**Unpowered load-carrying exoskeleton for the whole lower body**

**Who needs it and why**
- Soldiers on the march and fire and rescue crews carry heavy packs on foot, and their backs and knees take the weight.
- They need a worn frame that leads the load past the body into the ground and works without batteries.

**Load**
- Rated 25 kg for regular walking; 70 kg at most, for standing and slow walking.
- Takes a load with a base of 250 × 150 mm.
- The load support folds away by hand when empty, and stays folded.
- Survives a 100 N sideways knock at the ankle at the end of the leg's travel.

**Wearer**
- Body height 1,600 to 1,900 mm, adjusted by hand without tools.
- Shoe soles up to 100 mm wide; at most 10 mm added under the shoe.
- Free movement of at least:
  - hip: 100° forward, 20° back, 25° outward, 20° of turn each way
  - knee: 100°
  - ankle: 20° up, 35° down, 12° of tilt each way

**Size and mass**
- At most 4.2 kg in all.
- At most 500 mm wide across the hips when standing.

**Environment**
- Rain, dust and mud; no greasing by the user.

**Business**
- 200 a year.
- Premium product: low mass and reliability come before cost, but the volume doesn't carry much tooling.
- Processes and suppliers are open.

## Design

**What the load does to the frame**

25 kg is 245 N and 70 kg is 687 N. In walking, all of it stands on one leg at a time, so I size each leg for the whole load.

The load's middle lies about 260 mm behind the hip joints. At 25 kg that is 245 × 0.26 = 64 N·m tipping the wearer backward. Shoulder straps and belt, some 420 mm apart, answer with about 150 N; at 70 kg it is 425 N. The frame takes the weight off the spine, but not this pull.

**Where the weight goes down**

The load stands on a hinged shelf. A lumbar bracket passes it to two arms, and outboard legs lead it to a stirrup beside each shoe.

| Choice | Alternative | What decides |
|---|---|---|
| Leg swings sideways about a fore-aft pivot behind the sacrum, 58 mm off centre | Pivot beside the hip, 191 mm off centre | On one leg, 70 kg rolls the back with 687 × 0.058 = 40 N·m, against 131 N·m |
| Back plate with an 18 mm deep rib | Flat 2 mm sheet | At 25 kg the waist sees 150 N × 0.2 m = 30 N·m. Flat and 128 mm wide, it would reach 30,000 / (128 × 2²/6) = 352 MPa; 6061-T6 yields at 240 |
| Knee pivot 19 mm behind the line from hip to ankle | Pivot on the line, with a lock | 687 × 0.019 = 13 N·m holds the leg straight by itself |
| Toothed length latch | Friction clamp | With wet friction of 0.1 on two faces, 687 N needs 3.4 kN of clamping |

The central pivot has a price: the leg becomes a bowed strut. The load line passes 121 mm inside the hip joint, and about 135 mm with hips and legs at their longest. The leg's top must carry 687 × 0.135 = 93 N·m.

**A bowed leg in thin metal**

The rods are 18 × 12 mm tubes of 7075-T6, with 3 mm side walls in the thigh and 2 mm in the shank, where the bending is smaller. At a lock hole the thigh rod keeps about 1,900 mm⁴, so 70 kg gives 93,000 × 6 / 1,900 = 294 MPa and 25 kg gives 105 MPa. The alloy yields near 500. The lock holes sit in the middle of the rear edge, where sideways bending leaves no stress.

The thigh and shank members are channels milled hollow from the inside. Their walls thin to 1.2 to 1.6 mm, and form a sleeve round the rod.

The hip link's 11 × 21 mm waist is among the most stressed metal sections, at an estimated 310 MPa with 70 kg; a proof load must confirm it.

**Joints that the wearer moves**

No axis has a motor, so friction is what counts. Pins and journals run dry in PTFE-lined steel bushes, and the ankle's tilt in acetal. The hip's two bushes bear about 20 mm apart, each over 7.3 mm of straight bore. At 25 kg the worse one sees 33 N·m / 0.020 m plus half the weight, about 1.8 kN, or 1,800 / (15 × 7.3) = 16 MPa. For long life I allow 20. A step that peaks above 1.2 times the standing load would pass that, so the peak must be measured, and the bushes lengthened if it does.

| Joint | Travel |
|---|---|
| Hip, sideways | 30° out, 10° in |
| Hip, flexion | 120° forward, 25° back |
| Hip, turn | ±25° |
| Knee | 0 to 120° |
| Ankle | 25° up, 40° down, ±15° tilt |

Metal stops end each travel. At the knee a rubber pad quiets the stop. Past about 108° the calf cuff folds the soft edges of the thigh padding aside.

**Fitting 300 mm of body height**

Hip height is about 0.53 of body height, so the range asks for 160 mm of leg. Thigh and shank each slide 120 mm in 15 mm steps, and the rod still overlaps by 56 mm at full length. A sprung lever drops a round tooth into the rod; hole and tooth slant 14°, so the load passes close to the lever's pivot and doesn't lift the tooth. Each hip also slides 15 mm outward in two steps.

**Keeping the foot flat**

The thrust reaches the ground about 12 mm outside the stirrup plate. At 25 kg it tips the foot with 245 × 0.012 = 3 N·m. A 3 mm sole plate reaches under the shoe, where about 55 N of the wearer's weight holds it down. Sole plate, belting and tread add 3 + 2 + 2 = 7 mm.

**The shelf and its heel**

The shelf is 300 mm wide at its tip and reaches 204 mm. It rests on the bracket through a heel about 26 mm behind the hinge, which sees 687 × 100 / 26 = 2.6 kN. A ribbed moulding puts deck, ribs, heel and hinge ears into one light piece. It needs a mould, which is a real burden at 200 a year. Two squeezed rubber washers hold the shelf when it is folded.

**Making 200 a year**

| Pieces | Material | Process and what it asks |
|---|---|---|
| Back plate | Aluminium 6061-T6 | Laser-cut, pressed in T4, aged; sloped rib flanks and generous bends |
| Bracket, arms, links, leg members, latches, ankle parts | Aluminium 7075-T6 | Milled; inside corners to suit cutters |
| Journals, sleeves, stems, knee caps | Aluminium 7075-T6 | Turned; the stems' sockets are milled |
| Rods | Aluminium 7075-T6 | Tube, milled all over so that fits don't depend on drawn sizes |
| Sole plates | Aluminium 7075-T6 | Laser-cut |
| Knee and ankle pins | 42CrMo4 | Turned, nickel-plated |
| Shelf | PA6-GF30 | Injection moulded; 0.6° draft, 1.9 mm ribs |
| Cuff shells | PC | Routed flat, rolled hot; single curvature |
| Dial plates | PA12 | Sintered; no tool |
| Pads; covers and straps | Foam; fabric | Laser-cut, sewn |
| Treads, washers, knee pads | Rubber | Laser-cut |

Carbon laminate would save mass in the plate and leg members, but each shape needs a mould and hand lay-up. The model stays with aluminium and is about 0.6 kg too heavy, and the changes to heel and axle will add to that. Low mass comes before cost, so plate and leg members must be worked out in laminate, with five moulds to pay for and glass cloth wherever carbon would touch aluminium and corrode it in the rain; if they save too little, would the buyer take the rest?

Lined bushes, screws, dowels, buckles and six lace dials are bought. There is no wiring. The only lines are 0.8 mm steel laces from the dials, which tighten the cuffs and the load flap.

**Building and servicing it**

1. Sew harness, belt, cuff bands and stirrups on the bench, and sew the straps to the bare plate's loops. Nothing is sewn on the frame.
2. Screw bracket, backing bar and belt to the plate.
3. Build each leg downward: arm, link, swivel, thigh, knee, shank, ankle.
4. Pin on the shelf, then fit cuffs, stirrups, yoke and load flap.
5. Check every travel and proof-load.

The knee opens by its cap and one set screw; the shells come off with three screws each.

**Check against the brief**

| Target | Verdict |
|---|---|
| 25 kg, regular walking | To be tested: under a standing load, rod and hip bushes stay within their limits by calculation; walking peaks and the rod's fatigue are still to be worked out, and the whole load path needs an endurance test |
| 70 kg at most | Not met yet: the shelf's heel has no reserve, and the arm's axle flange may open; to be tested once both are changed |
| Load led to the ground | To be tested on wearers; strap pull remains |
| Load base 250 × 150 mm | Met: about 165 mm clear in depth; the shelf is 250 mm wide at its root and about 253 mm at the load's front edge, where a root of 244 mm would let each front corner overhang by about 1 mm |
| Folds and stays folded | Folds 83°; holding to be tested |
| 100 N at the ankle | To be tested: with the longest leg, 100 × 1.09 = 109 N·m, or 5.6 kN on the arm's tail 19.5 mm from its pivot; 5,600 / (5 × 9) = 124 MPa on its face, with higher local peaks |
| 1,600 to 1,900 mm, no tools | Met for the legs, with 240 mm of adjustment: the hip joint stands 831 to 1,071 mm high, against 0.53 × 1,600 = 848 and 0.53 × 1,900 = 1,007 mm; the fit of the back to be tested |
| Soles 100 mm wide, 10 mm added | Met: 114 mm between the stirrup's sides, about 110 mm at the bend beside the sole; 7 mm added |
| Joint travels | Met by the stops: hip 120, 25, 30 and 25° against 100, 20, 25 and 20°; knee 120° against 100°; ankle 25, 40 and 15° against 20, 35 and 12°. The frame's axes for the hip's sideways swing and turn lie away from the wearer's, so free movement is to be tested on wearers |
| 4.2 kg | Missed: about 4.8 kg estimated, before heel and axle grow |
| 500 mm wide | Met: about 445 mm at the widest setting |
| Rain, dust, mud, no greasing | No grease needed; the joints have no seals, so dirt is to be tested, and so is corrosion in the rain where steel bushes and pins sit in aluminium |
| 200 a year, premium | Not costed; one mould and one press form; laminate brings five more moulds and spares the press form |

Weak spots I accept:

- Hip friction is estimated at 1.6 N·m with 25 kg on one leg.
- The shelf's thick ear roots may show sink marks.

**A heel and an axle that could drop 70 kg**

- The heel's rear corner reaches an estimated 58 MPa at 70 kg, against 60 for a lasting load. A jolt could break it, so heel and wedge must reach farther behind the hinge; how far has to be worked out.
- Above about 55 kg on one leg, the arm's clamped axle flange may start to open. Its screw can then tire and break, so a wider flange and a stronger screw must be worked out to stay shut at 70 kg, jolts included; the bracket grows with them.

The model that follows has neither change yet, nor the lighter pieces. All three hold up its release, and the shelf's mould waits for the heel.

design.py (build123d, millimetres) builds the pieces and their assembly, and ends with product, the parts list, where each made piece names the folder of its shop programs. Its other words: bodies: what moves as one, the first standing still; joins: how the copies of a body hold; joints: a tree, each at 0 in the pose drawn; stops: copies that meet at the end of a range; springs: their two ends; cables: drawn only; order: each copy with the way it comes from, and how far; show: about six seconds of the product at work; stands: false if it is held, hung or bolted down; slings: cloth or cord fast to two bodies; carries: the load of its use; yearly: how many are made in a year; spec: the ratings, loads, sizes and flows of such a product; tools: tool points with their payload. Part 1 of 4:

FILE: design.py
"""Passive load-carrying exoskeleton: back plate and shelf, two hip links, two outboard legs with cuffs, two stirrups."""
import math
from collections import namedtuple
from functools import cache

from build123d import *


# X is forward, Y the wearer's left. The left side is laid out; the right side is its mirror image.

# ---- Skeleton
ANKLE_Y, ANKLE_Z = 165, 85
SHANK_LENGTH, THIGH_LENGTH = 392, 432
SHANK_LEAN, THIGH_LEAN, THIGH_SPLAY = 2.5, 4.5, 3.5
KNEE_BACK = 12  # the knee lies behind both rods, so that the load holds it straight
PIVOT_Y, PIVOT_Z, ARM_DROOP = 58, 1008, 27  # the arms' pivots point straight ahead, so a leg's load passes 121 inside its hip
HINGE_X, HINGE_Z, SHELF_RISE = -109, 1038, 7
ABDUCTION, HIP_FLEXION, HIP_TURN = (-10, 30), (-25, 120), 25
KNEE_FLEXION, ANKLE_ROLL, ANKLE_FLEXION = 120, 15, (-40, 25)
SHELF_FOLD = 90 - SHELF_RISE

# ---- Back plate: half outlines as (y, z)
PLATE_X, PLATE_Z, PLATE_T, PLATE_HOLE = -82, 952, 2, 5.5
WING_Y, WING_ANGLE, WING_R = 50, 15, 30
PLATE_OUTLINE = [(48, 1503), (82, 1515), (134, 1491), (141, 1474), (152, 1322), (66, 1240), (62, 1182), (122, 1138), (153, 1099), (153, 1029), (120, 983), (90, PLATE_Z)]
PLATE_WINDOWS = [
    [(102, 1468), (73, 1484), (73, 1437)],
    [(122, 1471), (80, 1428), (119, 1364), (130, 1376)],
    [(74, 1412), (72, 1270), (121, 1320), (115, 1348)],
    [(66, 1160), (66, 1102), (103, 1130)],
    [(116, 1120), (134, 1096), (112, 1076), (84, 1101)],
    [(102, 1068), (126, 1054), (126, 1022), (106, 997), (82, 1022), (82, 1054)],
]
PLATE_CORNER_R, WAIST_R, WAIST_CORNERS = 8, 60, (5, 6)
# Pressed forms, drawn at half their height; runout is the slope of the lower end. The rib runs unbroken from the shoulders to the bracket's lowest screws.
Form = namedtuple("Form", "outline corner height slope runout bend")
RIB = Form([(48, 1488), (14, 1446), (17.5, 1140), (30, 1100), (17.5, 1056), (17.5, 1000)], 14, 18, 40, 58, 4)
RIB_DIMPLES = [Form(outline, 4, -2, 55, 55, 3) for outline in ([(19, 1474), (8, 1460)], [(7, 1114), (14, 1096)])]
LADDER_Z, LADDER_PITCH, LADDER_Y, LADDER_SPARE_Y = 1328, 46.5, 35, 44
SLOT_W, SLOT_LENGTH, SLOT_R, ANCHOR_BAR = 4, 26, 1, 15
# Anchor loops: (index of the outline's edge, fraction along it)
ANCHORS = {"handle": (0, 0.5), "top": (1, 0.45), "wing": (3, 0.85), "spare": (7, 0.55), "lower": (8, 0.55)}
PIVOT_RELIEF = 22  # clears the tip of an arm's screw

# ---- Lumbar bracket
BASE_T, BASE_TOP, BRACKET_BOTTOM, LOBE_TOP, LOBE_R = 14, 1052, 977, 1030, 15
WEDGE_HALF, WEDGE_TAPER, WEDGE_TOP, WEDGE_REACH, WEDGE_TOE, WEDGE_LAND = 30, 6, 1012, 59, 17, 4
EAR_Y, EAR_T, KNUCKLE_R, HINGE_PIN = 39, 12, 7, (6, 24)
BACKING, BACKING_WINDOW, BACKING_Z, BACKING_SCREW, BACKING_EDGE_R = (86, 16, 5), (48, 8), 1044, (5, 16), 2  # spreads the upper screws' pull, and ties the rib's flanks
SCREW_Y, BRACKET_TAP = EAR_Y - EAR_T / 2, 10.5
BRACKET_SCREWS, BACKING_SCREWS, BRACKET_DOWELS = ([(s * SCREW_Y, z) for z in levels for s in (1, -1)] for levels in ((988, 1016), (BACKING_Z,), (1002,)))
BRACKET_DOWEL, DOWEL_HOLE = (4, 8), 4.2
RIB_POCKETS = [(28.5, 990, 1), (EAR_Y - EAR_T, 980, 11), (EAR_Y - EAR_T, WEDGE_TOP, 19), (17.5, 982, 19)]  # half the width, lower z and depth; they are open at the top, and take the rib
WEDGE_POCKETS, BRACKET_POCKET_R = [(985, 24), (989, 29.5), (993, 35), (996, 39), (999, 43.5)], 4.3
BRACKET_RELIEFS = [((15, 1023), (85, 1037), 8), ((38, 965), (85, 995), 11)]  # two corners and the depth, on the front face
STOP_LUGS = [(60, LOBE_TOP), (60, 1021), (42, 995)]  # the arm's tail swings between them
FRICTION_WASHER, WASHER_GAP = (13, 6.2, 2), 1.6  # rubber, squeezed by a sixth; the two hold the shelf with 1.2 N m
HINGE_HOLE = 6.1

# ---- Shelf
SHELF_REACH, SHELF_HALF, SHELF_ROOT_HALF, SHELF_NECK_HALF, DECK_T = 204, 150, 125, 54, 2
SHELF_RIB, SHELF_EAR, KEEL_HALF, KEEL_X, KEEL_DEPTH, RIM_DEPTH, DRAFT = 1.9, 4, 40, -34, 23, 1, 0.6
HEEL_RIB_X, HEEL_BOX, HEEL_WALL, SHELF_FOOT = -24, (14, 58), 3, (20, 36, 18)
SHELF_RIB_PITCH, SHELF_RIBS, SHELF_FAN = 32, 6, [(10, 16), (27.5, 49), (41, 84), (52, 124)]
SHELF_FILLET = DECK_T / 2  # wherever deck, rim, ribs and ears meet
HEM_X, HEM_Y, HEM_STRIP, HEM_PITCH, HEM_COUNT, RIVET_HOLE = -194, 80, (110, 14, 1.5), 32, 4, 3.2  # two strips clamp the flap's foot
HEM_RIVETS = [s * (HEM_Y + (k - (HEM_COUNT - 1) / 2) * HEM_PITCH) for s in (1, -1) for k in range(HEM_COUNT)]

# ---- Hip arm and link: s runs along the arm, in the link from its mouth
ARM_T, ARM_H, ARM_EDGE_R, ARM_EYE_R, EYE_EDGE_R, ARM_BOSS = 13, 20, 4, 15, 2, (25, 17)
CRANK_S, CRANK_R, CRANK_ANGLE = 25, 40, 15
LINK_GAP, LINK_CHANNEL, LINK_STRAIGHT = 13, 46, 62
WIDTH_STEP, WIDTH_STEPS = 7.5, 2
ARM_TAIL, TAIL_ROOT_R, TAIL_PLAY, EYE_PLAY = (22, 10), 4.3, 0.8, 2.7  # reach to the middle of its round end, and width
LINK_ROOT, LINK_WAIST, LINK_CORNER, LINK_ROOT_X = (24, 27), (11, 21), 3, -2
LINK_ANGLE, LINK_HANDLES, LINK_NECKING = 85, (42, 56), 30  # the higher the necking, the sooner the bend slims to its waist
CATCH_HOUSING, HOUSING_FLOOR, HOUSING_START, HOUSING_R = 16, -9.6, 9, 5.2  # the housing stands out of the link's rear face, behind a collar at the mouth
LINK_BORES, LINK_BORE = [(1.5, 5.5), (1.5, -5.5)], (7, 65)  # they lighten the root
FORK_W, FORK_R, FORK_CORNER, FORK_LENGTH, FORK_SLOT_DEPTH, FORK_PLAY = 29, 12.5, 1.5, 24, 21, 0.3
CATCH_W, CATCH_PIVOT, CATCH_TOOTH_S, CATCH_SPRING_S, CATCH_LIFT = 9, (-11.2, 41), 24, 54, 10
CATCH_WINDOW, CATCH_FLOOR, TOOTH_WINDOW = (12, 60), -8.1, (19, 28.5)
CATCH_NOTCH = (3.6, 2.8, 1)  # width, depth, root radius; every notch stays 7 or more inside the link
WIDTH_STOP = (6.7, 27)
SEAM_S, SEAM_R, SEAM_DEPTH = 6, 1, 0.3  # the line round the mouths of links and members

# ---- Pivots: pins and journals turn in steel-backed PTFE bushes (ISO 3547), and need no grease
PIN_D, PIN_PLAY, PIN_HEAD, PIN_SLOT, PIN_FLAT, SET_SCREW = 10, 0.03, (16, 1.5), (1.2, 0.8), (4.2, 0.7), (4, 6)
DOWEL_GRIP, SPRING_PIN_GRIP = 0.01, 0.1  # m6 dowels, set with retaining compound, and coiled pins, in holes of their nominal size
Bush = namedtuple("Bush", "bore outer length flange")
HIP_BUSH, PIVOT_BUSH, ANKLE_BUSH = Bush(15, 17, 9, 23), Bush(PIN_D, 12, 7, 18), Bush(8, 10, 7.5, 15)
ARM_BUSH, SWIVEL_BUSH = Bush(18, 20, 12, 26), Bush(15, 17, 10, 0)
FLANGE_T, BUSH_PLAY, BUSH_PRESS, END_PLAY = 1, 0.04, 0.04, 0.1
ACETAL_PRESS, ACETAL_PLAY = 0.05, 0.12  # pressing closes the bore by 0.05, which leaves 0.06 on an m6 pin
HIP_STOP_R, ANKLE_STOP_R, STOP_PIN = 12, 11.5, (4, 28)
# An arm's axle is a flanged sleeve, which its screw clamps to the bracket with 20 kN (30 N m).
SLEEVE_FLANGE, SLEEVE_SINK, SLEEVE_BORE, SLEEVE_END, PIVOT_SCREW = (26, 3.5), 2, 12, 6, (8, 50)
PIVOT_WASHER = (25, 8.4, 2)
# The hip's two journals are pressed into its tongue, and one screw clamps their shoulders to its cheeks with 9 kN (9 N m).
JOURNAL_HEAD, JOURNAL_EDGE_R, JOURNAL_SINK = (23, 1.5), 1, (9, 5)
JOURNAL_PILOT, JOURNAL_PRESS, JOURNAL_HOLE, JOURNAL_SCREW = (10, 5.5), 0.02, 5.3, (5, 25)
LEAD, STEM_LEAD, PIN_LEAD, SLIDE_LEAD = 0.4, 0.5, 0.3, 1
EDGE_BREAK = 0.3  # on the cut edges of the back plate and the members, which are too long to tumble
SUNK_HEAD = 2.24  # of an ISO 10642 screw, in diameters

# ---- Hip swivel: measured down from the hip axis
SWIVEL, SWIVEL_CORNER, SWIVEL_BOTTOM, HIP_TONGUE = (2 * FORK_R, 22), 10, 51, 12
SWIVEL_BORE, LIMIT_PIN_Z = 32.5, 33
SOCKET, SOCKET_CORNER, SOCKET_LENGTH, STEM_LENGTH, STEM_ROOT_R = (24, 18), 6, 24, 33, 1.5

# ---- Rods and length latches: s runs from a member's mouth inward
ROD_W, ROD_T, ROD_EDGE_R, ROD_LENGTH, ROD_SEAT = 18, 12, 4, 198, 20
ROD_PIN_HOLE = 3.4  # the rod's end bears in its socket; the pin only keeps it there
# The rods are milled all over from thick tube. The thigh's carries four times the moment of the shank's.
ROD_TUBE, ROD_WALL, SHANK_ROD_WALL, TUBE_X = (20, 14, 5), 4, 3, -0.3  # the stock's width, thickness and corner; its walls; its middle
ROD_PITCH, ROD_STEPS, ROD_LEAST, ROD_MARK = 15, 8, 2, (5, 0.3)  # a mark is a ball's radius and depth
THIGH_SETTING, SHANK_SETTING = 3, 2  # holes out from the shortest
LOCK_HOLE, LOCK_DEPTH, LOCK_SLANT, TOOTH_D, TOOTH_SHORT = 6, 4, 14, 5.6, 0.4  # round holes in the middle of the rear edge, where the sideways bending leaves no stress
ROD_STOP = (9.3, 38)
SLIDE_PLAY, SEAT_PLAY = 0.15, 0.05
LATCH_T, LATCH_PIVOT, LATCH_TOOTH_S, LATCH_SPRING_S, LATCH_LIFT = 12, (-15, 42), 18, 62, 10
LATCH_BACK, LATCH_ENDS, LATCH_FLOOR, LATCH_SEAT = -30, (12, 74), -13, (-23.5, -11.5)
LATCH_WINDOW, LATCH_WALL, LATCH_HOLLOWS = ((-21, 17.5), (13, 7.5, 3.2)), 1.5, [(23, 57.5), (66.3, 72.8)]  # middle and size; the hollows run from s to s
LATCH_HOLE, LATCH_POCKET, CATCH_HOLE, CATCH_POCKET = 3.3, 6.5, 2.8, 4.5
ROD_PIN, LIMIT_PIN, LINK_PIN, CATCH_PIN = (3, 18), (3, 24), (2.5, 26), (2.5, 16)
SCALLOP = [(-33, 33), (-22.5, 46), (-22.5, 66), (-33, 80)]
LATCH_SPRING = dict(wire=0.6, outer=6, active_coils=7, free_length=17)
CATCH_SPRING = dict(wire=0.5, outer=4, active_coils=8, free_length=15)
CATCH_SEAT = (-13, -2)

# ---- Members, from the knee. Rows are (z, rear x, outer y, width of the rear facet); the inner face is rows of (z, y).
MEMBER_FRONT, MEMBER_EDGE, MEMBER_INSIDE, SLEEVE_REACH = 25, 3, -17, 46
THIGH_ROWS = [(-20, -18.5, 13.5, 3), (10, -18, 13.5, 4), (42, -16, 13.5, 10), (80, -16, 14, 15), (118, -16, 13.5, 17), (156, -15, 12.5, 16), (194, -15, 11, 13), (232, -18, 9.5, 6), (270, -19, 9, 4), (309, -19, 9, 4)]
SHANK_ROWS = [(20, -17.5, 9.5, 3), (-8, -17.5, 9.5, 3), (-36, -16, 10, 5), (-66, -14, 13.5, 12), (-99, -13, 17, 16), (-132, -13, 18.5, 17), (-165, -14, 18, 16), (-198, -17, 15, 11), (-231, -19, 12, 6), (-264, -19, 9.5, 4), (-296, -19, 9, 4)]
KNEE_R, KNEE_W, KNEE_FORK, KNEE_TONGUE, KNEE_TONGUE_R = 18, 27, 25, 12, 12
THIGH_INNER = [(-30, -KNEE_W / 2), (218, -KNEE_W / 2), (254, -9), (320, -9)]
SHANK_INNER = [(30, -KNEE_TONGUE / 2), (-34, -KNEE_TONGUE / 2), (-72, -13), (-194, -13), (-218, -9), (-310, -9)]
SHANK_RAMP = [(-34, KNEE_TONGUE / 2), (-106, 21)]  # where the tongue rises into the member
# The hollow is sunk from the inner face in terraces, which leave flanges of 1.6 and a web of 1.2 or more: (y of the floor, front x, rear edge as (x, z))
THIGH_POCKETS = [
    (2, 23.4, [(-14.5, 31), (-14.3, 100), (-12.3, 185), (-16, 229)]),
    (4.5, 23.4, [(-13.5, 31), (-11.5, 100), (-7.5, 185), (-15, 229)]),
    (7.2, 23.4, [(-12.5, 31), (-7, 100), (-3, 185), (-11.5, 229)]),
    (9.8, 21.5, [(-9, 31), (-3, 100), (1, 190)]),
    (11.8, 20, [(-6, 31), (0, 100), (2, 135)]),
]
SHANK_POCKETS = [
    (3.5, 22, [(-12.5, -15), (-10.5, -62)]),
    (5.5, 23.4, [(-12.5, -46), (-11.3, -100), (-11.3, -150), (-16, -216)]),
    (8.8, 23.4, [(-5, -54), (-7, -100), (-8, -150), (-14.5, -216)]),
    (11.3, 22.5, [(-1.5, -66), (-3, -100), (-4, -150), (-10.5, -216)]),
    (13.8, 21.5, [(2, -79), (0.5, -100), (-1, -150), (-4, -198)]),
    (16.3, 21.5, [(4, -109), (2.5, -171)]),
]
POCKET_R, CREASE_R, SCREW_BOSS = 4.2, 20, 8
TROUGH_REACH, TROUGH_FLARE = 74, (2, 12)  # beyond the sleeve an open trough guides the rod; its flared end leads the rod back in
KNEE_HOLLOW, KNEE_HOLLOW_FRONT = (22, 11.5), 22.5  # above the tongue the knee is a box with thin walls
KNEE_CAP, KNEE_NOSE, KNEE_SLOT_FRONT, KNEE_SLOT_TOP = (30, 1.5, 2.5), 2, 18, 28.3
KNEE_PAD, KNEE_PAD_POCKET, KNEE_PAD_X = (5, 4), (6, 3.5), 20.5  # it only quiets the stop, where metal meets metal
CAP_STUD, CAP_RELIEF = (5, 8), (3.9, 1.5)
CAP_HOLE, CAP_HOLE_PITCH = 3, 18  # for a pin spanner
SHELL_T, PAD_T, SEAT_RAMP = 2, 4, 12
SHELL_SCREW, SHELL_HOLE, SHELL_TAP, LINER_HOLE = (4, 8), 4.5, 7.5, 9
# A cuff is a cylinder round the limb. Angles run from the outside toward the rear; edges are rows of (angle, lower z, upper z).
Cuff = namedtuple("Cuff", "x y radius edges liner band window strap_angle dial_angle dial_z plate clip_angle screws")
THIGH_CUFF = Cuff(5, -90, 81, [(-80, 90, 188), (-45, 80, 208), (0, 80, 226), (30, 84, 216), (60, 112, 201), (96, 125, 192)],  # rear corner cut back to let the knee fold
                  [(-80, 90), (-45, 80), (0, 80), (96, 88)], [(100, 86, 194), (150, 90, 188), (210, 112, 166), (250, 112, 162), (276, 100, 176)], 38, 91, -57, 141, (62, 82), -94, [(-9, 98), (8, 150), (8, 205)])
CALF_CUFF = Cuff(-4, -70.5, 64, [(-102, -186, -86), (-60, -192, -74), (-20, -197, -50), (10, -197, -50), (50, -193, -70), (108, -182, -80)],
                 [(-102, -186), (-20, -197), (10, -197), (108, -184)], [(113, -180, -78), (160, -174, -78), (210, -172, -80), (253, -176, -86)], 36, 99, -72, -134, (66, 80), -119, [(-19, -78), (3, -125), (3, -178)])
CUFF_WINDOWS = [[(-14, -33), (-14, 33), (15, 8), (15, -8)], [(-6, 35), (23, 11), (26, 33)], [(-4, -33), (23, -11), (25, -28)]]
CUFF_WINDOW_R, DIAL_WINDOW = (4.5, 2.5, 2.5, 8), [(-22, -27), (14, -30), (14, 30), (-22, 27)]  # the last lies under the dial plate
CUFF_STRAP_W, CUFF_STRAP_REACH, CUFF_SLIDER, PLATE_STRAP_W, PLATE_LIFT = 38, 27, 32, 60, 1.6
DIAL_D, DIAL_BASE, DIAL_KNOB_H, DIAL_BOSS, CLIP, FINGER_RIB = 32, (28, 5), 9, 5, (22, 72, 5), (10, 2)
DIAL_CAP, PLATE_BEAD = 10, (12, 1.5, 0.8)  # a bead's distance from the plate's edge, width and height

# ---- Ankle and stirrup: from the ankle axis, in the plane of the rod
ROLL_Z, ROLL_EAR_R, ROLL_TONGUE, ROLL_FLOOR, ROLL_PIN, ROLL_BUSH_D = 29, 9, 12, 8.5, (6, 24), 8
ANKLE_SOCKET_Z, ANKLE_SOCKET_TOP = 39, 64
ANKLE_R, ANKLE_IN, ANKLE_OUT, ANKLE_SLOT_TOP = 12, -18, 10, 16
ANKLE_PIN_BORE, ANKLE_PIN_GROOVE = 4.2, (7, 4.2)  # a set screw bears in the groove
STIRRUP_Y, STIRRUP_T, STIRRUP_EYE_R, STIRRUP_HALF, STIRRUP_NECK, STIRRUP_TOE = -6, 14, 12.5, 24, -29, 17
STIRRUP_HOLLOW, STIRRUP_WALL, STIRRUP_BOSS, STIRRUP_LEDGE, STIRRUP_CORNER, FOOT_EDGE_R = -8, 1.6, 8, 8.5, 2.7, 1  # below its eye the plate is hollow
# The leg's thrust comes down 12 outside the foot. A sole plate reaches under the shoe, where the wearer's weight keeps the foot from tipping.
SOLE_T, SOLE_LENGTH, SOLE_ROOT, SOLE_TIP, SOLE_WINDOW, SOLE_HOLE, SOLE_SCREW = 3, 80, 30, 13, (38, 15), 3.4, (3, 10)
SOLE_SCREWS = [(x, -2.5) for x in (-16, 0, 16)]
STIRRUP_SCREWS = [(-8, -72), (8, -72), (0, -42)]
COLLAR = Bush(4.2, 6, 2.7, 12)  # the screws clamp on collars, which squeeze the cloth by a seventh
BAND_T, BAND_HALF, BAND_INNER_Y, BAND_OUTER_Z, BAND_INNER_Z, BAND_CORNER, TREAD = 2, 35, 36, 74, 92, 2, (60, 114, 2)
HEEL_X, HEEL_Z, HEEL_T, INSTEP_SLOPE = -74, 62, 1, 50

# ---- Harness
WEB_T, WEB, NARROW_WEB, BELT_WEB, LAP = 1, 25, 20, 50, 0.1
BACK_PAD_T, SHOULDER_T, BELT_T, FLAP_T = 5, 5, 5, 1
COVER_T, COVER_RIM = 0.5, 3  # a cloth cover takes the pull and the seams of each pad; the foam only lines it
BAR, LOCK_SPAN, CLIP_SPAN, BUCKLE_SPAN = 4, 11, 26, 38  # locks and buckles have two square bars, so far apart
HOOK_BAR, HOOK_SPAN, HOOK_SPINE = 8, 13, 7  # the belt's G-hooks
CAM_BAR = (8, -6.3)  # the bar of the instep's cam buckle, under the strap: (x, z)
LOOP_TAB, TAB_LENGTH, STRAP_LAP, KEEPER_W = 22, 36, 26, 18
LOWER_TAIL, CINCH_TAIL, CUFF_TAIL, BELT_TAILS = 180, 165, 50, (50, 105)  # spare webbing beyond the locks
CHEST_X, CHEST_Z, CHEST_BUCKLE_Y = 155, 1208, -19
SHOULDER_WAY = [(-52, 1522), (90, 1408), (CHEST_X, 1290), (CHEST_X, 1150)]  # outer face, (x, z)
SHOULDER_BENDS, YOKE_Z, YOKE_SIDE = (17, 265, 135), 1400, [(116, 1400), (146, 1358), (146, 1328), (72, 1262)]
SLEEVE_EDGES, SLEEVE_BEND = (-24, 16), 17  # the sleeve over each shoulder strap's top, from the webbing's middle
SPINE_CHANNEL = [(18, 1476), (18, 1282)]
BELT_Z, BELT_HALF_H, BELT_WINDOW, BELT_BUCKLE, WINDOW_TAPE = 979, 56, (92, 30), 10, (102, 10)
BELT_WAY = [(163, 64), (138, 128), (74, 158), (-22, 158), (-60, 124)]  # outer face from the front end to the back, (x, y)
BELT_COLLAR = Bush(5.2, 8, 2.3, 18)  # the bracket's four lower screws clamp the belt on these
BELT_PANEL = [(108, 1030), (122, 1014), (102, 1000), (60, 1000), (60, 968)]  # half outline, (y, z)
LUMBAR_PAD, LUMBAR_Z, HEAD_RELIEF = (120, 84, 10), 1010, 10  # lies over the backing bar and the collars
PULL_HEADING, PULL_LOCK, PULL_SEAM, PULL_END_Z, HAND_LOOP, LOWER_HEADING, CHEST_END_Y = 9, 22, 70, 1137, 80, -5, 122
LOWER_WAY = [(107, 177, 1086), (CHEST_X, 140, 1128)]
CINCH_HEADING, CINCH_FOOT = 104, (-196, 122, 1082)
FLAP_WAY = [(-268, 1107), (-178, 1076), (-128, 1070), (-105, 1316)]
FLAP_HALF, FOOT_HALF, FLAP_DIAL, BINDING_W, POCKET_TOP, POCKET_HEM = 126, 136, (88, 38), 10, 80, 18
FLAP_PATCH, FLAP_PATCH_Y, FLAP_TAB, FLAP_TAB_Y, DIAL_PATCH = (64, 22), 100, (40, 14), 75, 44


def sin(angle):
    return math.sin(math.radians(angle))


def cos(angle):
    return math.cos(math.radians(angle))


def tan(angle):
    return math.tan(math.radians(angle))


def frame(origin, x_dir, z_dir):
    return Plane(origin, x_dir, z_dir).location


def point(place, x=0, y=0, z=0):
    return (place * Pos(x, y, z)).position


def way(place, x=0, y=0, z=0):
    return point(place, x, y, z) - place.position


def flipped(vector):
    return Vector(vector.X, -vector.Y, vector.Z)


def other(place):
    """The same place on the right side."""
    return frame(flipped(place.position), flipped(way(place, x=1)), flipped(way(place, z=1)))


def both_halves(half):
    return half + [(-y, z) for y, z in reversed(half)]


def between(rows, at):
    """The values of a table of rows at a point between two of them."""
    a, b = next(((a, b) for a, b in zip(rows, rows[1:]) if at <= b[0]), rows[-2:])
    return [u + (v - u) * (at - a[0]) / (b[0] - a[0]) for u, v in zip(a[1:], b[1:])]


def rounded(corners, radius):
    with BuildSketch() as sketch:
        with BuildLine():
            FilletPolyline(*corners, radius=radius, close=True)
        make_face()
    face = sketch.sketch.face()
    return face if face.normal_at().Z > 0 else -face


def bore(place, diameter, depth, lead=0):
    """A flat-bottomed hole down -Z from a place, with a lead-in chamfer."""
    r = diameter / 2
    mouth = [(r + lead, 0, 0), (r, 0, -lead)] if lead else [(r, 0, 0)]
    return place * Solid.revolve(Face(Wire.make_polygon([(0, 0, 0), *mouth, (r, 0, -depth), (0, 0, -depth)])), 360, Axis.Z)


def stop_track(radius, pin, first, last):
    """The way of a stop pin round a pivot, between two angles."""
    with BuildSketch() as track:
        with BuildLine():
            arc = CenterArc((0, 0), radius, first, last - first)
        SlotArc(arc, pin + END_PLAY)
    return track.sketch


def channel(place, section, depth, lead):
    """A round-cornered pocket along +Z from a place, with a lead-in chamfer."""
    wide, high, radius = section
    with BuildPart() as room:
        for z, more in ((0, lead), (lead, 0)):
            with BuildSketch(Plane.XY.offset(z)):
                RectangleRounded(wide + 2 * more, high + 2 * more, radius + more)
        loft()
        with BuildSketch(Plane.XY.offset(lead)):
            RectangleRounded(*section)
        extrude(amount=depth - lead)
    return place * room.part


def rim_leads(radius, width, first=0, last=180):
    """Lead-in chamfers on both edges of a tongue's round end, between two angles from X."""
    corners = [(radius - LEAD - 0.1, width / 2 + 0.1), (radius + 0.1, width / 2 + 0.1), (radius + 0.1, width / 2 - LEAD - 0.1)]
    sections = [Face(Wire.make_polygon([(x, s * y, 0) for x, y in corners])) for s in (1, -1)]
    return [Rot(0, -last, 0) * Solid.revolve(section, last - first, Axis.Y) for section in sections]


def seam(place):
    """A round groove along the Y of a place on a face."""
    return place * Solid.make_cylinder(SEAM_R, 80, Plane((0, -40, SEAM_R - SEAM_DEPTH), z_dir=(0, 1, 0)))


OUT, IN, FORE, AFT, DOWN = Rot(-90, 0, 0), Rot(90, 0, 0), Rot(0, 90, 0), Rot(0, -90, 0), Rot(180, 0, 0)  # turn Z that way
TURNED_ROUND = Rot(0, 0, 180)
SIDE = Plane.XZ  # sketches in (x, z)

# ---- Places of the links
FOOT = Pos(0, ANKLE_Y, ANKLE_Z)
ANKLE = FOOT * Rot(0, SHANK_LEAN, 0)
SHANK = ANKLE * Pos(-KNEE_BACK, 0, SHANK_LENGTH)
KNEE = Pos(SHANK.position)
THIGH = KNEE * Rot(-THIGH_SPLAY, 0, 0) * Rot(0, THIGH_LEAN, 0)
HIP = THIGH * Pos(KNEE_BACK, 0, THIGH_LENGTH)
FORK = HIP * Rot(0, 90 - LINK_ANGLE, 0)
ARM_FRONT = ARM_T / 2 + FLANGE_T + SLEEVE_FLANGE[1] - SLEEVE_SINK  # from the arm's middle to the bracket
ARM = Pos(PLATE_X - BASE_T - ARM_FRONT, PIVOT_Y, PIVOT_Z) * Rot(-90 - ARM_DROOP, 0, 0)
CRANK = Pos(CRANK_R, 0, CRANK_S) * Rot(0, CRANK_ANGLE, 0) * Pos(-CRANK_R, 0, 0)
ARM_LINK = CRANK * Pos(0, 0, LINK_GAP)
LINK = ARM * ARM_LINK
STEM = HIP * Pos(0, 0, -SWIVEL_BOTTOM - FLANGE_T)
THIGH_MOUTH = Pos(KNEE_BACK, 0, THIGH_ROWS[-1][0]) * DOWN
SHANK_MOUTH = Pos(KNEE_BACK, 0, SHANK_ROWS[-1][0])
THIGH_ROD = STEM * Pos(0, 0, ROD_SEAT - SOCKET_LENGTH) * DOWN
SHANK_ROD = ANKLE * Pos(0, 0, ANKLE_SOCKET_TOP - ROD_SEAT)
MOUTHS = [THIGH * THIGH_MOUTH, SHANK * SHANK_MOUTH]
PLATE = Pos(PLATE_X, 0, PLATE_Z)
BRACKET = Pos(PLATE_X, 0, PIVOT_Z)
SHELF = Pos(HINGE_X, 0, HINGE_Z) * Rot(0, SHELF_RISE, 0)


def wing(y, z, out=0):
    """A place on the rear face of the left wing: X up, Z rearward."""
    return frame((PLATE_X + (y - WING_Y) * tan(WING_ANGLE), y, z), (0, 0, 1), (-cos(WING_ANGLE), sin(WING_ANGLE), 0)) * Pos(0, 0, out)


def anchor(name):
    """The middle of the bar that an anchor loop goes round: X toward the plate's edge."""
    index, part = ANCHORS[name]
    a, b = (wing(*corner).position for corner in PLATE_OUTLINE[index:index + 2])
    rear = way(wing(*PLATE_OUTLINE[index]), z=1)
    return frame(a + (b - a) * part, (b - a).cross(rear), rear) * Pos(-ANCHOR_BAR / 2, 0, 0)


def on_cuff(cuff, angle, z, out=0):
    """A place on a cuff's shell: X round the limb, Y up, Z outward."""
    radial = Vector(-sin(angle), cos(angle), 0)
    return frame(Vector(cuff.x, cuff.y, z) + radial * (cuff.radius + out), (-cos(angle), -sin(angle), 0), radial)


def round_cuff(cuff, arc, out=0):
    """A place an arc's length round the shell from a place on it."""
    return Pos(0, 0, -cuff.radius) * Rot(0, math.degrees(arc / cuff.radius), 0) * Pos(0, 0, cuff.radius + out)


def strap_place(cuff):
    return on_cuff(cuff, cuff.strap_angle, sum(cuff.edges[-1][1:]) / 2 - 2)


def dial_place(cuff):
    return on_cuff(cuff, cuff.dial_angle, cuff.dial_z)


# ---- Back
def plate_form(skin):
    """The press form: all that lies in front of the back plate's front face (skin 0) or of its rear face (skin PLATE_T)."""
    x, half, top = PLATE_T - skin, 190, 600
    corner = WING_Y + (skin - PLATE_T) * tan(WING_ANGLE / 2)
    tip = x + (half - corner) * tan(WING_ANGLE)
    face = Plane.YZ.shift_origin((0, 0, -PLATE_Z))

    def pad(shape, level):
        """The form as a sharp-edged solid, which starts a little under the level that it stands on."""
        (*upper, (y, z)), out, rims = shape.outline, math.copysign(1, shape.height), []
        for h in (-0.5, abs(shape.height)):
            side, end = (out * skin * tan((90 - slope) / 2) + (abs(shape.height) / 2 - h) * tan(slope) for slope in (shape.slope, shape.runout))
            rims.append(face.offset(level - out * h) * Face(rounded(both_halves([*upper, (y, z + side - end)]), shape.corner).outer_wire().offset_2d(side)))
        return Solid.make_loft([rim.outer_wire() for rim in rims], ruled=True)

    with BuildPart() as form:
        with BuildSketch(Plane.XY.offset(-20)) as section:
            Polygon((x, -corner), (tip, -half), (60, -half), (60, half), (tip, half), (x, corner), align=None)
            fillet(section.vertices().group_by(Axis.X)[0], WING_R + skin)
        extrude(amount=top)
        for shape, level in ((RIB, x), *[(dimple, x - RIB.height) for dimple in RIB_DIMPLES]):
            convex, concave = shape.bend + skin, shape.bend + PLATE_T - skin
            add(pad(shape, level), mode=Mode.ADD if shape.height > 0 else Mode.SUBTRACT)
            fillet(form.edges(Select.NEW), concave if shape.height > 0 else convex)
            crown = form.faces().filter_by(Plane.YZ).filter_by_position(Axis.X, level - shape.height - 0.01, level - shape.height + 0.01)
            fillet(crown.edges(), convex if shape.height > 0 else concave)
    return form.part


def plate_outline():
    radii = [WAIST_R if k in WAIST_CORNERS else PLATE_CORNER_R for k in range(len(PLATE_OUTLINE))]
    return rounded(both_halves(PLATE_OUTLINE), radii + radii[::-1])


ARM_PIVOTS = both_halves([(PIVOT_Y, PIVOT_Z)])
PLATE_HOLES = [(BRACKET_SCREWS + BACKING_SCREWS, PLATE_HOLE), (BRACKET_DOWELS, DOWEL_HOLE), (ARM_PIVOTS, PIVOT_RELIEF)]


def make_back_plate():
    face = Plane.YZ.shift_origin((0, 0, -PLATE_Z))
    with BuildPart() as plate:
        add(plate_form(PLATE_T))
        add(plate_form(0), mode=Mode.SUBTRACT)
        extrude(face * plate_outline(), 60, both=True, mode=Mode.INTERSECT)
        extrude([face * cut for cut in plate_cuts()], 60, both=True, mode=Mode.SUBTRACT)
        for holes, d in PLATE_HOLES:
            with Locations(*[Pos(0, y, z - PLATE_Z) * AFT for y, z in holes]):
                Cylinder(d / 2, 10 * PLATE_T, mode=Mode.SUBTRACT)
    return plate.part


def plate_cut_corners():
    """Windows and webbing slots of the back plate: (corners as (y, z), corner radius)."""
    cuts = [(window, 3) for window in PLATE_WINDOWS]
    long, wide = SLOT_LENGTH / 2, SLOT_W / 2
    box = [(-1, -1), (1, -1), (1, 1), (-1, 1)]
    for y in (LADDER_Y, LADDER_SPARE_Y):
        cuts += [([(y + u * wide, LADDER_Z + k * LADDER_PITCH + v * long) for u, v in box], SLOT_R) for k in range(3)]
    for name in ANCHORS:
        corners = [point(anchor(name), -ANCHOR_BAR / 2 - wide + u * wide, v * long, -PLATE_T / 2) for u, v in box]
        cuts.append(([(p.Y, p.Z) for p in corners], SLOT_R))
    return cuts + [([(-y, z) for y, z in reversed(corners)], radius) for corners, radius in cuts]


def plate_cuts():
    return [rounded(corners, radius) for corners, radius in plate_cut_corners()]


def make_backing_bar():
    with BuildPart() as bar:
        with BuildSketch():
            RectangleRounded(*BACKING[:2], 6)
        extrude(amount=BACKING[2])
        fillet(bar.edges().group_by(Axis.Z)[-1], BACKING_EDGE_R)
        extrude(slot(*BACKING_WINDOW), BACKING[2], mode=Mode.SUBTRACT)
        with Locations(*[(y, z - BACKING_Z, BACKING[2]) for y, z in BACKING_SCREWS]):
            CounterSinkHole(PLATE_HOLE / 2, SUNK_HEAD * BACKING_SCREW[0] / 2, counter_sink_angle=90)  # ISO 10642, M5
    return bar.part


def bracket_holes():
    """Places in the lumbar bracket, Z out of the metal: pivot sleeves, screws, dowels, hinge pins."""
    sleeves = [Pos(-BASE_T, y, z - PIVOT_Z) * AFT for y, z in ARM_PIVOTS]
    screws, dowels = ([Pos(0, y, z - PIVOT_Z) * FORE for y, z in holes] for holes in (BRACKET_SCREWS + BACKING_SCREWS, BRACKET_DOWELS))
    hinge = Pos(HINGE_X - PLATE_X, EAR_Y, HINGE_Z - PIVOT_Z) * OUT
    return sleeves, screws, dowels, [hinge, other(hinge)]


BRACKET_FACE = Plane.YZ.shift_origin((0, 0, -PIVOT_Z))


def wedge_side(z, inset=0):
    return WEDGE_HALF - (WEDGE_TOP - z) * tan(WEDGE_TAPER) - inset, z


def bracket_pockets():
    """Outlines on the bracket's front face, and their depths."""
    half, above = EAR_Y - EAR_T, BASE_TOP + 2 * BRACKET_POCKET_R
    sides = [([(y, above), (y, low)], depth) for y, low, depth in RIB_POCKETS]
    sides += [([wedge_side(z, WEDGE_HALF - half) for z in (WEDGE_TOP - WEDGE_LAND, low)], depth) for low, depth in WEDGE_POCKETS]
    pockets = [(both_halves(side), depth) for side, depth in sides]
    pockets += [([(s * y0, z0), (s * y1, z0), (s * y1, z1), (s * y0, z1)], depth) for (y0, z0), (y1, z1), depth in BRACKET_RELIEFS for s in (1, -1)]
    return [(BRACKET_FACE * rounded(corners, BRACKET_POCKET_R), depth) for corners, depth in pockets]


def arm_room():
    """What the left arm's eye and tail sweep, as (y, z). Its two straight sides are the stops of the abduction."""
    (reach, wide), (first, last) = ARM_TAIL, (180 - ARM_DROOP + end for end in ABDUCTION)
    with BuildSketch() as room:
        Circle(ARM_EYE_R + EYE_PLAY)
        with PolarLocations((reach + TAIL_PLAY) / 2, 2, first, last - first, endpoint=True):
            SlotCenterToCenter(reach + TAIL_PLAY, wide)
        with BuildLine(mode=Mode.PRIVATE):
            arc = CenterArc((0, 0), reach + TAIL_PLAY, first, last - first)
        SlotArc(arc, wide)
        Polygon((0, 0), arc @ 0, arc @ 1, align=None)
    return Pos(PIVOT_Y, PIVOT_Z) * room.sketch


def bracket_blank():
    side = SIDE.shift_origin((0, 0, -PIVOT_Z))
    reach, hinge = PIVOT_Y + LOBE_R, HINGE_X - PLATE_X
    with BuildPart() as bracket:
        with BuildSketch(side):  # the wedge that the shelf rests on
            Polygon((0, BRACKET_BOTTOM), (0, WEDGE_TOP), (-WEDGE_REACH, WEDGE_TOP), (-WEDGE_REACH, WEDGE_TOP - WEDGE_LAND), (-WEDGE_TOE, BRACKET_BOTTOM), align=None)
        extrude(amount=WEDGE_HALF, both=True)
        with BuildSketch(BRACKET_FACE):
            Polygon(*both_halves([wedge_side(BRACKET_BOTTOM), wedge_side(WEDGE_TOP)]), align=None)
        extrude(amount=-WEDGE_REACH, mode=Mode.INTERSECT)
        outline = [(EAR_Y, BASE_TOP), (EAR_Y, LOBE_TOP), (reach, LOBE_TOP), (reach, BRACKET_BOTTOM + 21), (WEDGE_HALF + 2, BRACKET_BOTTOM)]
        with BuildSketch(BRACKET_FACE) as base:
            Polygon(*both_halves(outline[::-1]), align=None)
            for (y, z), radius in zip(outline[:1] + outline[2:], (3, LOBE_R, LOBE_R, 6)):
                fillet([base.vertices().sort_by_distance((s * y, z))[0] for s in (1, -1)], radius)
        extrude(amount=-BASE_T)
        with BuildPart(mode=Mode.PRIVATE) as post:
            with BuildSketch(side.offset(-EAR_Y)) as ear:  # the folded shelf stops on the step above the hinge
                Polygon((0, LOBE_TOP), (0, BASE_TOP), (hinge + KNUCKLE_R, BASE_TOP), (hinge + KNUCKLE_R, HINGE_Z + KNUCKLE_R), (hinge - KNUCKLE_R, HINGE_Z + KNUCKLE_R), (hinge - KNUCKLE_R, LOBE_TOP), align=None)
                fillet(ear.vertices().group_by(Axis.X)[0].sort_by(Axis.Y)[-1], KNUCKLE_R)
            extrude(amount=EAR_T)
            with BuildSketch(BRACKET_FACE) as lugs:
                root, foot = (wedge_side(STOP_LUGS[-1][1] - down) for down in (0, 2 * BRACKET_POCKET_R))
                Polygon(*STOP_LUGS, root, foot, (EAR_Y - EAR_T, foot[1]), (EAR_Y - EAR_T, LOBE_TOP), align=None)
                fillet(lugs.vertices().sort_by_distance(root)[0], BRACKET_POCKET_R)
                add(arm_room(), mode=Mode.SUBTRACT)
            extrude(amount=-LUG_DEPTH)
            extrude(base.sketch, -WEDGE_REACH, mode=Mode.INTERSECT)
        add([post.part, post.part.mirror(Plane.XZ)])
        for outline, depth in bracket_pockets():
            extrude(outline, -depth, mode=Mode.SUBTRACT)
        with BuildSketch(Plane.XY.offset(WEDGE_TOP - PIVOT_Z)):  # the seat of the shelf, between the ears
            Rectangle(2 * WEDGE_REACH, 2 * (EAR_Y - EAR_T))
        extrude(amount=BASE_TOP - WEDGE_TOP, mode=Mode.SUBTRACT)
    return bracket.part


HINGE_SEAT = EAR_Y + HINGE_PIN[1] - SHELF_NECK_HALF
LUG_DEPTH = BASE_T + ARM_FRONT + ARM_T / 2


def make_lumbar_bracket():
    sleeves, screws, dowels, hinges = bracket_holes()
    with BuildPart() as bracket:
        add(bracket_blank())
        add([bore(place, SLEEVE_FLANGE[0], SLEEVE_SINK) for place in sleeves], mode=Mode.SUBTRACT)
        add([bore(place, PIVOT_SCREW[0], BASE_T) for place in sleeves], mode=Mode.SUBTRACT)  # M8
        add([bore(place, 5, BRACKET_TAP) for place in screws], mode=Mode.SUBTRACT)  # M5
        for places, d, depth in ((dowels, BRACKET_DOWEL[0], BRACKET_DOWEL[1] - PLATE_T), (hinges, HINGE_PIN[0], HINGE_SEAT)):
            add([bore(place, d, depth, PIN_LEAD) for place in places], mode=Mode.SUBTRACT)
    return bracket.part


SHELF_ROOT = -KNUCKLE_R - 1
SHELF_PLAN = both_halves([(SHELF_NECK_HALF + 3.5, SHELF_ROOT), (SHELF_NECK_HALF + 17, HEEL_RIB_X + 1), (SHELF_ROOT_HALF, -28), (SHELF_HALF, -SHELF_REACH)])  # (y, x)
SHELF_EARS = [s * y for s in (1, -1) for y in (EAR_Y + WASHER_GAP + SHELF_EAR / 2, SHELF_NECK_HALF - SHELF_EAR / 2)]


def shelf_ear(y):
    """The drafted slab from which a hinge ear is rounded."""
    with BuildPart() as slab:
        with BuildSketch(Plane.XY.offset(KNUCKLE_R)):
            with Locations((KNUCKLE_R, y)):
                Rectangle(2 * KNUCKLE_R + 2.5, SHELF_EAR, align=(Align.MAX, Align.CENTER))
        extrude(amount=-2 * KNUCKLE_R, taper=DRAFT)
    return slab.part


def shelf_cells():
    """The pockets between the shelf's ribs, under its deck."""
    with BuildSketch(Plane.XY.offset(KNUCKLE_R - DECK_T)) as cells:
        Polygon(*[(x, y) for y, x in SHELF_PLAN], align=None)
        offset(amount=-SHELF_RIB - 0.6, kind=Kind.INTERSECTION)
        with Locations(*[(HEEL_RIB_X - k * SHELF_RIB_PITCH, 0) for k in range(SHELF_RIBS)]):
            Rectangle(SHELF_RIB, 2 * SHELF_HALF, mode=Mode.SUBTRACT)
        for near, far in SHELF_FAN:
            for s in (1, -1):
                SlotCenterPoint(((HEEL_RIB_X - SHELF_REACH) / 2, s * (near + far) / 2), (HEEL_RIB_X, s * near), SHELF_RIB, mode=Mode.SUBTRACT)
        for near, far in SHELF_FAN[:2]:  # over their last bay, the ribs that end on the heel thicken to its wall
            x = HEEL_RIB_X - SHELF_RIB_PITCH
            y, = between([(-SHELF_REACH, far), (HEEL_RIB_X, near)], x)
            for s in (1, -1):
                Polygon((x, s * y + SHELF_RIB / 2), (x, s * y - SHELF_RIB / 2), (HEEL_RIB_X, s * near - HEEL_WALL / 2), (HEEL_RIB_X, s * near + HEEL_WALL / 2), align=None, mode=Mode.SUBTRACT)
        with Locations((HEEL_RIB_X, 0)):
            Rectangle(HEEL_WALL, 2 * SHELF_HALF, mode=Mode.SUBTRACT)  # this rib brings the whole load to the heel
            Rectangle(*HEEL_BOX, mode=Mode.SUBTRACT)
            Rectangle(*[side - 2 * HEEL_WALL for side in HEEL_BOX])
        heel_rear = HEEL_RIB_X - HEEL_BOX[0] / 2
        with Locations(*[(heel_rear, s * y) for y in (SHELF_FAN[0][0], (HEEL_BOX[1] - SHELF_RIB) / 2) for s in (1, -1)]):
            Rectangle(-heel_rear, SHELF_RIB, align=(Align.MIN, Align.CENTER), mode=Mode.SUBTRACT)
        with Locations(*[(HEEL_RIB_X, y) for y in SHELF_EARS]):
            Rectangle(-HEEL_RIB_X, SHELF_EAR, align=(Align.MIN, Align.CENTER), mode=Mode.SUBTRACT)
    return cells.sketch.faces()


def shelf_pocket(cell, deep):
    """A cell's room, with draft, and round at its floor and in its corners."""
    with BuildPart() as pocket:
        extrude(cell, deep, dir=(0, 0, -1))
        draft(pocket.faces().filter_by(Plane.XY, reverse=True), Plane.XY.offset(KNUCKLE_R - DECK_T), DRAFT)
        fillet(pocket.edges() - pocket.faces().sort_by(Axis.Z)[0].edges(), SHELF_FILLET)
    return pocket.part


@cache
def shelf_moulding():
    deep = KNUCKLE_R + KEEL_DEPTH + 10
    with BuildPart() as shelf:
        extrude(Pos(0, 0, KNUCKLE_R) * rounded([(x, y) for y, x in SHELF_PLAN], 5), deep, dir=(0, 0, -1), taper=DRAFT)
        with BuildSketch(SIDE):  # the ribs are deepest just behind the heel and run out toward the rim
            Polygon((0, 10), (-SHELF_REACH - 1, 10), (-SHELF_REACH - 1, -RIM_DEPTH - 1), (KEEL_X - 24, -KEEL_DEPTH), (KEEL_X + 4, -KEEL_DEPTH), (0, -KNUCKLE_R), align=None)
        extrude(amount=SHELF_HALF + 1, both=True, mode=Mode.INTERSECT)
        with BuildSketch(Plane.YZ):
            Polygon(*both_halves([(SHELF_HALF + 1, 10), (SHELF_HALF + 1, -RIM_DEPTH), (SHELF_ROOT_HALF - 8, -RIM_DEPTH - 3), (KEEL_HALF, -KEEL_DEPTH - 0.5)]), align=None)
        extrude(amount=SHELF_REACH + 1, both=True, mode=Mode.INTERSECT)
        with BuildPart(mode=Mode.PRIVATE) as heel:  # it stands on the bracket's wedge
            with BuildSketch(Plane.XY.offset(KNUCKLE_R - 1)):
                with Locations((HEEL_RIB_X, 0)):
                    Rectangle(*[side + 2 for side in HEEL_BOX])
            extrude(amount=-deep, taper=DRAFT)
            split(bisect_by=Plane(SHELF.inverse() * Pos(0, 0, WEDGE_TOP)))
        add(heel.part)
        fillet(shelf.edges(Select.NEW), SHELF_FILLET)
        with BuildSketch(Plane.XY.offset(KNUCKLE_R - 1)):  # foot under the tip
            with Locations((HEEL_RIB_X - (SHELF_RIBS - 1) * SHELF_RIB_PITCH, 0)):
                Rectangle(*SHELF_FOOT[:2])
        extrude(amount=-SHELF_FOOT[2], taper=DRAFT)
        fillet(shelf.edges(Select.NEW), SHELF_FILLET)
        with BuildPart(mode=Mode.PRIVATE) as ears:
            add([shelf_ear(y) for y in SHELF_EARS])
            with BuildSketch(SIDE):
                Circle(KNUCKLE_R)
                Rectangle(20, 20, align=(Align.MAX, Align.CENTER))
            extrude(amount=SHELF_HALF, both=True, mode=Mode.INTERSECT)
        add(ears.part)
        roots = shelf.edges(Select.LAST).filter_by_position(Axis.X, SHELF_ROOT - 0.5, SHELF_ROOT).filter_by_position(Axis.Z, -KNUCKLE_R - 0.1, 0.1)
        fillet(roots, SHELF_FILLET)
        add([shelf_pocket(cell, deep) for cell in shelf_cells()], mode=Mode.SUBTRACT)
        with Locations(*[(HEM_X, y, KNUCKLE_R) for y in HEM_RIVETS]):
            Hole(RIVET_HOLE / 2, DECK_T)
    return shelf.part


def make_shelf():
    with BuildPart() as shelf:
        add(shelf_moulding())
        add(bore(Pos(0, SHELF_NECK_HALF + 1, 0) * OUT, HINGE_HOLE, 2 * SHELF_NECK_HALF + 2), mode=Mode.SUBTRACT)
    return shelf.part


def washer(outer, inner, thickness):
    with BuildPart() as piece:
        with BuildSketch():
            Circle(outer / 2)
            Circle(inner / 2, mode=Mode.SUBTRACT)
        extrude(amount=thickness)
    return piece.part


def make_friction_washer():
    return washer(*FRICTION_WASHER)


def make_hem_strip():
    with BuildPart() as strip:
        with BuildSketch():
            RectangleRounded(*HEM_STRIP[:2], 4)
            with GridLocations(HEM_PITCH, 0, HEM_COUNT, 1):
                Circle(RIVET_HOLE / 2, mode=Mode.SUBTRACT)
        extrude(amount=HEM_STRIP[2])
    return strip.part

# ---- Hip
def arm_eye():
    """The hip arm's tail and eye from its face, as far as the crank: X along the arm."""
    with BuildSketch() as outline:
        Circle(ARM_EYE_R)
        Rectangle(CRANK_S, ARM_H, align=(Align.MIN, Align.CENTER))
        SlotCenterToCenter(2 * ARM_TAIL[0], ARM_TAIL[1])
        split(bisect_by=Plane.YZ.offset(CRANK_S), keep=Keep.BOTTOM)
        fillet([v for v in outline.vertices() if -ARM_EYE_R < v.X < 0], TAIL_ROOT_R)
        fillet([v for v in outline.vertices() if 0 < v.X < ARM_EYE_R], 25)
    return outline.sketch


ARM_FACE = Plane((0, 0, 0), x_dir=(0, 0, 1), z_dir=(1, 0, 0))
ARM_REAR, ARM_BLADE = -ARM_T / 2 - ARM_BOSS[1], LINK_GAP + LINK_CHANNEL - END_PLAY
ARM_SEATS = [Pos(ARM_T / 2, 0, 0) * FORE, Pos(ARM_REAR, 0, 0) * AFT]
ARM_NOTCHES = [point(ARM_LINK, -ARM_T / 2, 0, CATCH_TOOTH_S + k * WIDTH_STEP) for k in range(WIDTH_STEPS + 1)]
ARM_RELIEF = (WIDTH_STOP[1] - 1.35, WIDTH_STOP[1] + WIDTH_STEPS * WIDTH_STEP + 1.3, 1.15)  # from, to, depth


@cache
def arm_blank():
    with BuildPart() as arm:
        extrude(ARM_FACE * arm_eye(), ARM_T / 2, both=True)
        fillet([e for f in arm.faces().filter_by(Axis.X) for e in f.edges() if e.center().Z < CRANK_S - 0.1], EYE_EDGE_R)
        revolve(arm.faces().sort_by(Axis.Z)[-1], Axis((CRANK_R, 0, CRANK_S), (0, 1, 0)), CRANK_ANGLE)
        for place, radius in ((CRANK, EYE_EDGE_R), (ARM_LINK, ARM_EDGE_R)):
            with BuildSketch(Plane(place)) as blade:
                RectangleRounded(ARM_T, ARM_H, radius)
        loft(ruled=True)
        extrude(blade.sketch, ARM_BLADE - LINK_GAP)
        chamfer(arm.faces().sort_by(Axis.Z)[-1].edges(), STEM_LEAD)
        with BuildSketch(ARM_FACE.offset(ARM_REAR)):
            Circle(ARM_BOSS[0] / 2)
        extrude(amount=ARM_BOSS[1])
    return arm.part


def make_hip_arm():
    wide, deep, root = CATCH_NOTCH
    with BuildPart() as arm:
        add(arm_blank())
        for seat in ARM_SEATS:
            add(bore(seat, ARM_BUSH.outer, ARM_BOSS[1], LEAD), mode=Mode.SUBTRACT)
        with BuildSketch(SIDE):  # square to the eye, and so undercut in the cranked blade
            with Locations(*[(p.X, p.Z) for p in ARM_NOTCHES]):
                RectangleRounded(2 * deep, wide, root)
        extrude(amount=ARM_H, both=True, mode=Mode.SUBTRACT)
        with Locations(ARM_LINK * Pos(ARM_T / 2, 0, sum(ARM_RELIEF[:2]) / 2)):
            Box(2 * ARM_RELIEF[2], 2 * ARM_H, ARM_RELIEF[1] - ARM_RELIEF[0], mode=Mode.SUBTRACT)
    return arm.part


LINK_FORK = LINK.inverse() * FORK


def link_stations(count=25):
    """Sections of the link's bend, from its straight root to its fork: (place, thickness, height, corner radius)."""
    start, end = Vector(LINK_ROOT_X, 0, LINK_STRAIGHT), point(LINK_FORK, -FORK_LENGTH)
    spine = Edge.make_bezier(start, start + Vector(0, 0, LINK_HANDLES[0]), point(LINK_FORK, -FORK_LENGTH - LINK_HANDLES[1]), end)
    stations = []
    for k in range(count):
        t = k / (count - 1)
        ease, slim = t * t * (3 - 2 * t), 1 - cos(180 * t) ** LINK_NECKING
        along, tall = spine.tangent_at(t), Vector(0, 1, 0) * (1 - ease) - way(LINK_FORK, z=1) * ease
        size = [(a + (b - a) * ease) * (1 - slim) + m * slim for a, b, m in zip((*LINK_ROOT, LINK_CORNER), (FORK_W, 2 * FORK_R, FORK_CORNER), (*LINK_WAIST, LINK_CORNER))]
        stations.append((frame(spine.position_at(t), tall.cross(along), along), *size))
    return stations


@cache
def link_blank():
    with BuildPart() as link:
        for place, *section in link_stations():
            with BuildSketch(Plane(place)):
                RectangleRounded(*section)
        loft()
        with BuildSketch():
            with Locations((LINK_ROOT_X, 0)):
                RectangleRounded(*LINK_ROOT, LINK_CORNER)
        extrude(amount=LINK_STRAIGHT)
        with BuildPart(mode=Mode.PRIVATE) as fork:
            with BuildSketch(SIDE):
                Circle(FORK_R)
                Rectangle(FORK_LENGTH, 2 * FORK_R, align=(Align.MAX, Align.CENTER))
            extrude(amount=FORK_W / 2, both=True)
            fillet([e for f in fork.faces().filter_by(Axis.Y) for e in f.edges() if e.center().X > 1 - FORK_LENGTH], FORK_CORNER)
        add(LINK_FORK * fork.part)
    return link.part


HIP_SLOT, HIP_SLOT_R = HIP_TONGUE + 2 * FORK_PLAY, 3
HIP_EARS, KNEE_EARS = ([Pos(0, wide / 2, 0) * OUT, Pos(0, -wide / 2, 0) * IN] for wide in (FORK_W, KNEE_FORK))  # the mouths of a fork's bush seats
HIP_STOP = Pos(-HIP_STOP_R, 0, 0) * HIP_EARS[0]
CHANNEL = (ARM_T + 2 * SEAT_PLAY, ARM_H + 2 * SEAT_PLAY, ARM_EDGE_R + SEAT_PLAY)
CATCH_SLOT = CATCH_W + 0.3
LINK_REAR = LINK_ROOT_X - LINK_ROOT[0] / 2


def catch_windows():
    """Outlines of the catch's bed and of its tooth's way through, each on its floor. The bed leaves the channel a closed tube."""
    outlines = []
    for (first, last), floor in ((CATCH_WINDOW, CATCH_FLOOR), (TOOTH_WINDOW, 0.5 - ARM_T / 2)):
        with BuildSketch(Plane((floor, 0, (first + last) / 2), x_dir=(0, 0, 1), z_dir=(-1, 0, 0))) as window:
            RectangleRounded(last - first, CATCH_SLOT, 2.1)
        outlines.append(window.sketch)
    return outlines


def housing_steps():
    """Outlines of the two steps beside the catch's housing, on their floor; they run out into the bend."""
    with BuildSketch(Plane((HOUSING_FLOOR, 0, HOUSING_START), x_dir=(0, 0, 1), z_dir=(-1, 0, 0))) as steps:
        with GridLocations(0, CATCH_HOUSING + LINK_ROOT[1] / 2, 1, 2):
            RectangleRounded(LINK_STRAIGHT + 3 * HOUSING_R, LINK_ROOT[1] / 2, HOUSING_R, align=(Align.MIN, Align.CENTER))
    return steps.sketch


LINK_PINS = [(Pos(x, wide / 2, s) * OUT, wide) for (x, s), wide in ((CATCH_PIVOT, CATCH_HOUSING), (WIDTH_STOP, LINK_ROOT[1]))]  # mouth and length of each hole
LINK_SEAM = Pos(LINK_REAR, 0, SEAM_S) * AFT


@cache
def make_left_hip_link():
    with BuildPart() as link:
        add(link_blank())
        add([channel(Location(), CHANNEL, LINK_CHANNEL, STEM_LEAD), seam(LINK_SEAM)], mode=Mode.SUBTRACT)
        add([bore(Pos(x, y, 0) * DOWN, *LINK_BORE) for x, y in LINK_BORES], mode=Mode.SUBTRACT)
        for window in (*catch_windows(), housing_steps()):
            extrude(window, 10, mode=Mode.SUBTRACT)
        add(bore(Pos(CATCH_FLOOR, 0, CATCH_SPRING_S) * AFT, CATCH_POCKET, CATCH_SEAT[1] - CATCH_FLOOR), mode=Mode.SUBTRACT)
        add([bore(place, LINK_PIN[0], length) for place, length in LINK_PINS], mode=Mode.SUBTRACT)
        with BuildSketch(Plane(LINK_FORK)):
            with Locations((-FORK_SLOT_DEPTH, 0)):
                RectangleRounded(50, HIP_SLOT, HIP_SLOT_R, align=(Align.MIN, Align.CENTER))
        extrude(amount=FORK_R + 1, both=True, mode=Mode.SUBTRACT)
        add([bore(LINK_FORK * ear, HIP_BUSH.outer, FORK_W / 2 - 1, LEAD) for ear in HIP_EARS], mode=Mode.SUBTRACT)
        add(bore(LINK_FORK * HIP_STOP, STOP_PIN[0], FORK_W, PIN_LEAD), mode=Mode.SUBTRACT)
    return link.part


def make_right_hip_link():
    return mirror(make_left_hip_link(), Plane.XZ)


def tail_level(pivot, end, floor, lift):
    """Where a lever's tail stands off, so that its end meets the floor when the lever is lifted."""
    return pivot[0] + (floor - 0.05 - pivot[0] - (end - pivot[1]) * sin(lift)) / cos(lift)


CATCH_END = CATCH_WINDOW[1] - 2.5
CATCH_TAIL = tail_level(CATCH_PIVOT, CATCH_END, CATCH_FLOOR, CATCH_LIFT)


def make_width_catch():
    s, (wide, deep, root) = CATCH_PIVOT[1], CATCH_NOTCH
    back, under, nose = LINK_REAR - 1.5, CATCH_FLOOR - 0.2, CATCH_WINDOW[0] + 3
    with BuildPart() as catch:
        with BuildSketch(SIDE) as outline:
            Polygon((back, nose), (under, nose), (under, s - 1), (CATCH_TAIL, s + 8), (CATCH_TAIL, CATCH_END), (back, CATCH_END), align=None)
            fillet(outline.vertices().group_by(Axis.X)[0], 2)
            with Locations(Pos(-ARM_T / 2, CATCH_TOOTH_S) * Rot(0, 0, CRANK_ANGLE) * Pos(deep, 0)):  # the tooth slants, so that pull and push pass through the pivot
                RectangleRounded(7, wide - 0.3, root, align=(Align.MAX, Align.CENTER))
            with Locations(CATCH_PIVOT):
                Circle(CATCH_HOLE / 2, mode=Mode.SUBTRACT)
        extrude(amount=CATCH_W / 2, both=True)
        add(bore(Pos(CATCH_TAIL, 0, CATCH_SPRING_S) * FORE, CATCH_POCKET, CATCH_TAIL - CATCH_SEAT[0]), mode=Mode.SUBTRACT)
    return catch.part


HIP_TRACK = (90 + LINK_ANGLE - HIP_FLEXION[1], 90 + LINK_ANGLE - HIP_FLEXION[0])
HIP_CHEEKS = [Pos(0, HIP_TONGUE / 2, 0) * OUT, Pos(0, -HIP_TONGUE / 2, 0) * IN]
LIMIT_HOLE = Pos(SWIVEL[0] / 2, 0, -LIMIT_PIN_Z) * FORE


def swivel_blank():
    ears = FORK_R + 0.4
    link_back = LINK_ANGLE - HIP_FLEXION[0]
    with BuildPart() as body:
        with BuildSketch(Plane.XY.offset(FORK_R)):
            RectangleRounded(*SWIVEL, SWIVEL_CORNER)
        extrude(amount=-FORK_R - SWIVEL_BOTTOM)
        with BuildSketch(SIDE):
            Circle(FORK_R)
            Rectangle(SWIVEL[0], SWIVEL_BOTTOM, align=(Align.CENTER, Align.MAX))
            add(stop_track(HIP_STOP_R, STOP_PIN[0], *HIP_TRACK), mode=Mode.SUBTRACT)
        extrude(amount=SWIVEL[1], both=True, mode=Mode.INTERSECT)
        crease = -ears * tan((link_back - 90) / 2)
        for s in (1, -1):  # shoulders that clear the fork's ears
            with BuildSketch(SIDE.offset(s * HIP_TONGUE / 2)):
                Polygon((20, 20), (-20, 20), (-20, -ears - (20 - crease) * tan(link_back - 90)), (-crease, -ears), (20, -ears), align=None)
            extrude(amount=s * SWIVEL[1], mode=Mode.SUBTRACT)
    return body.part
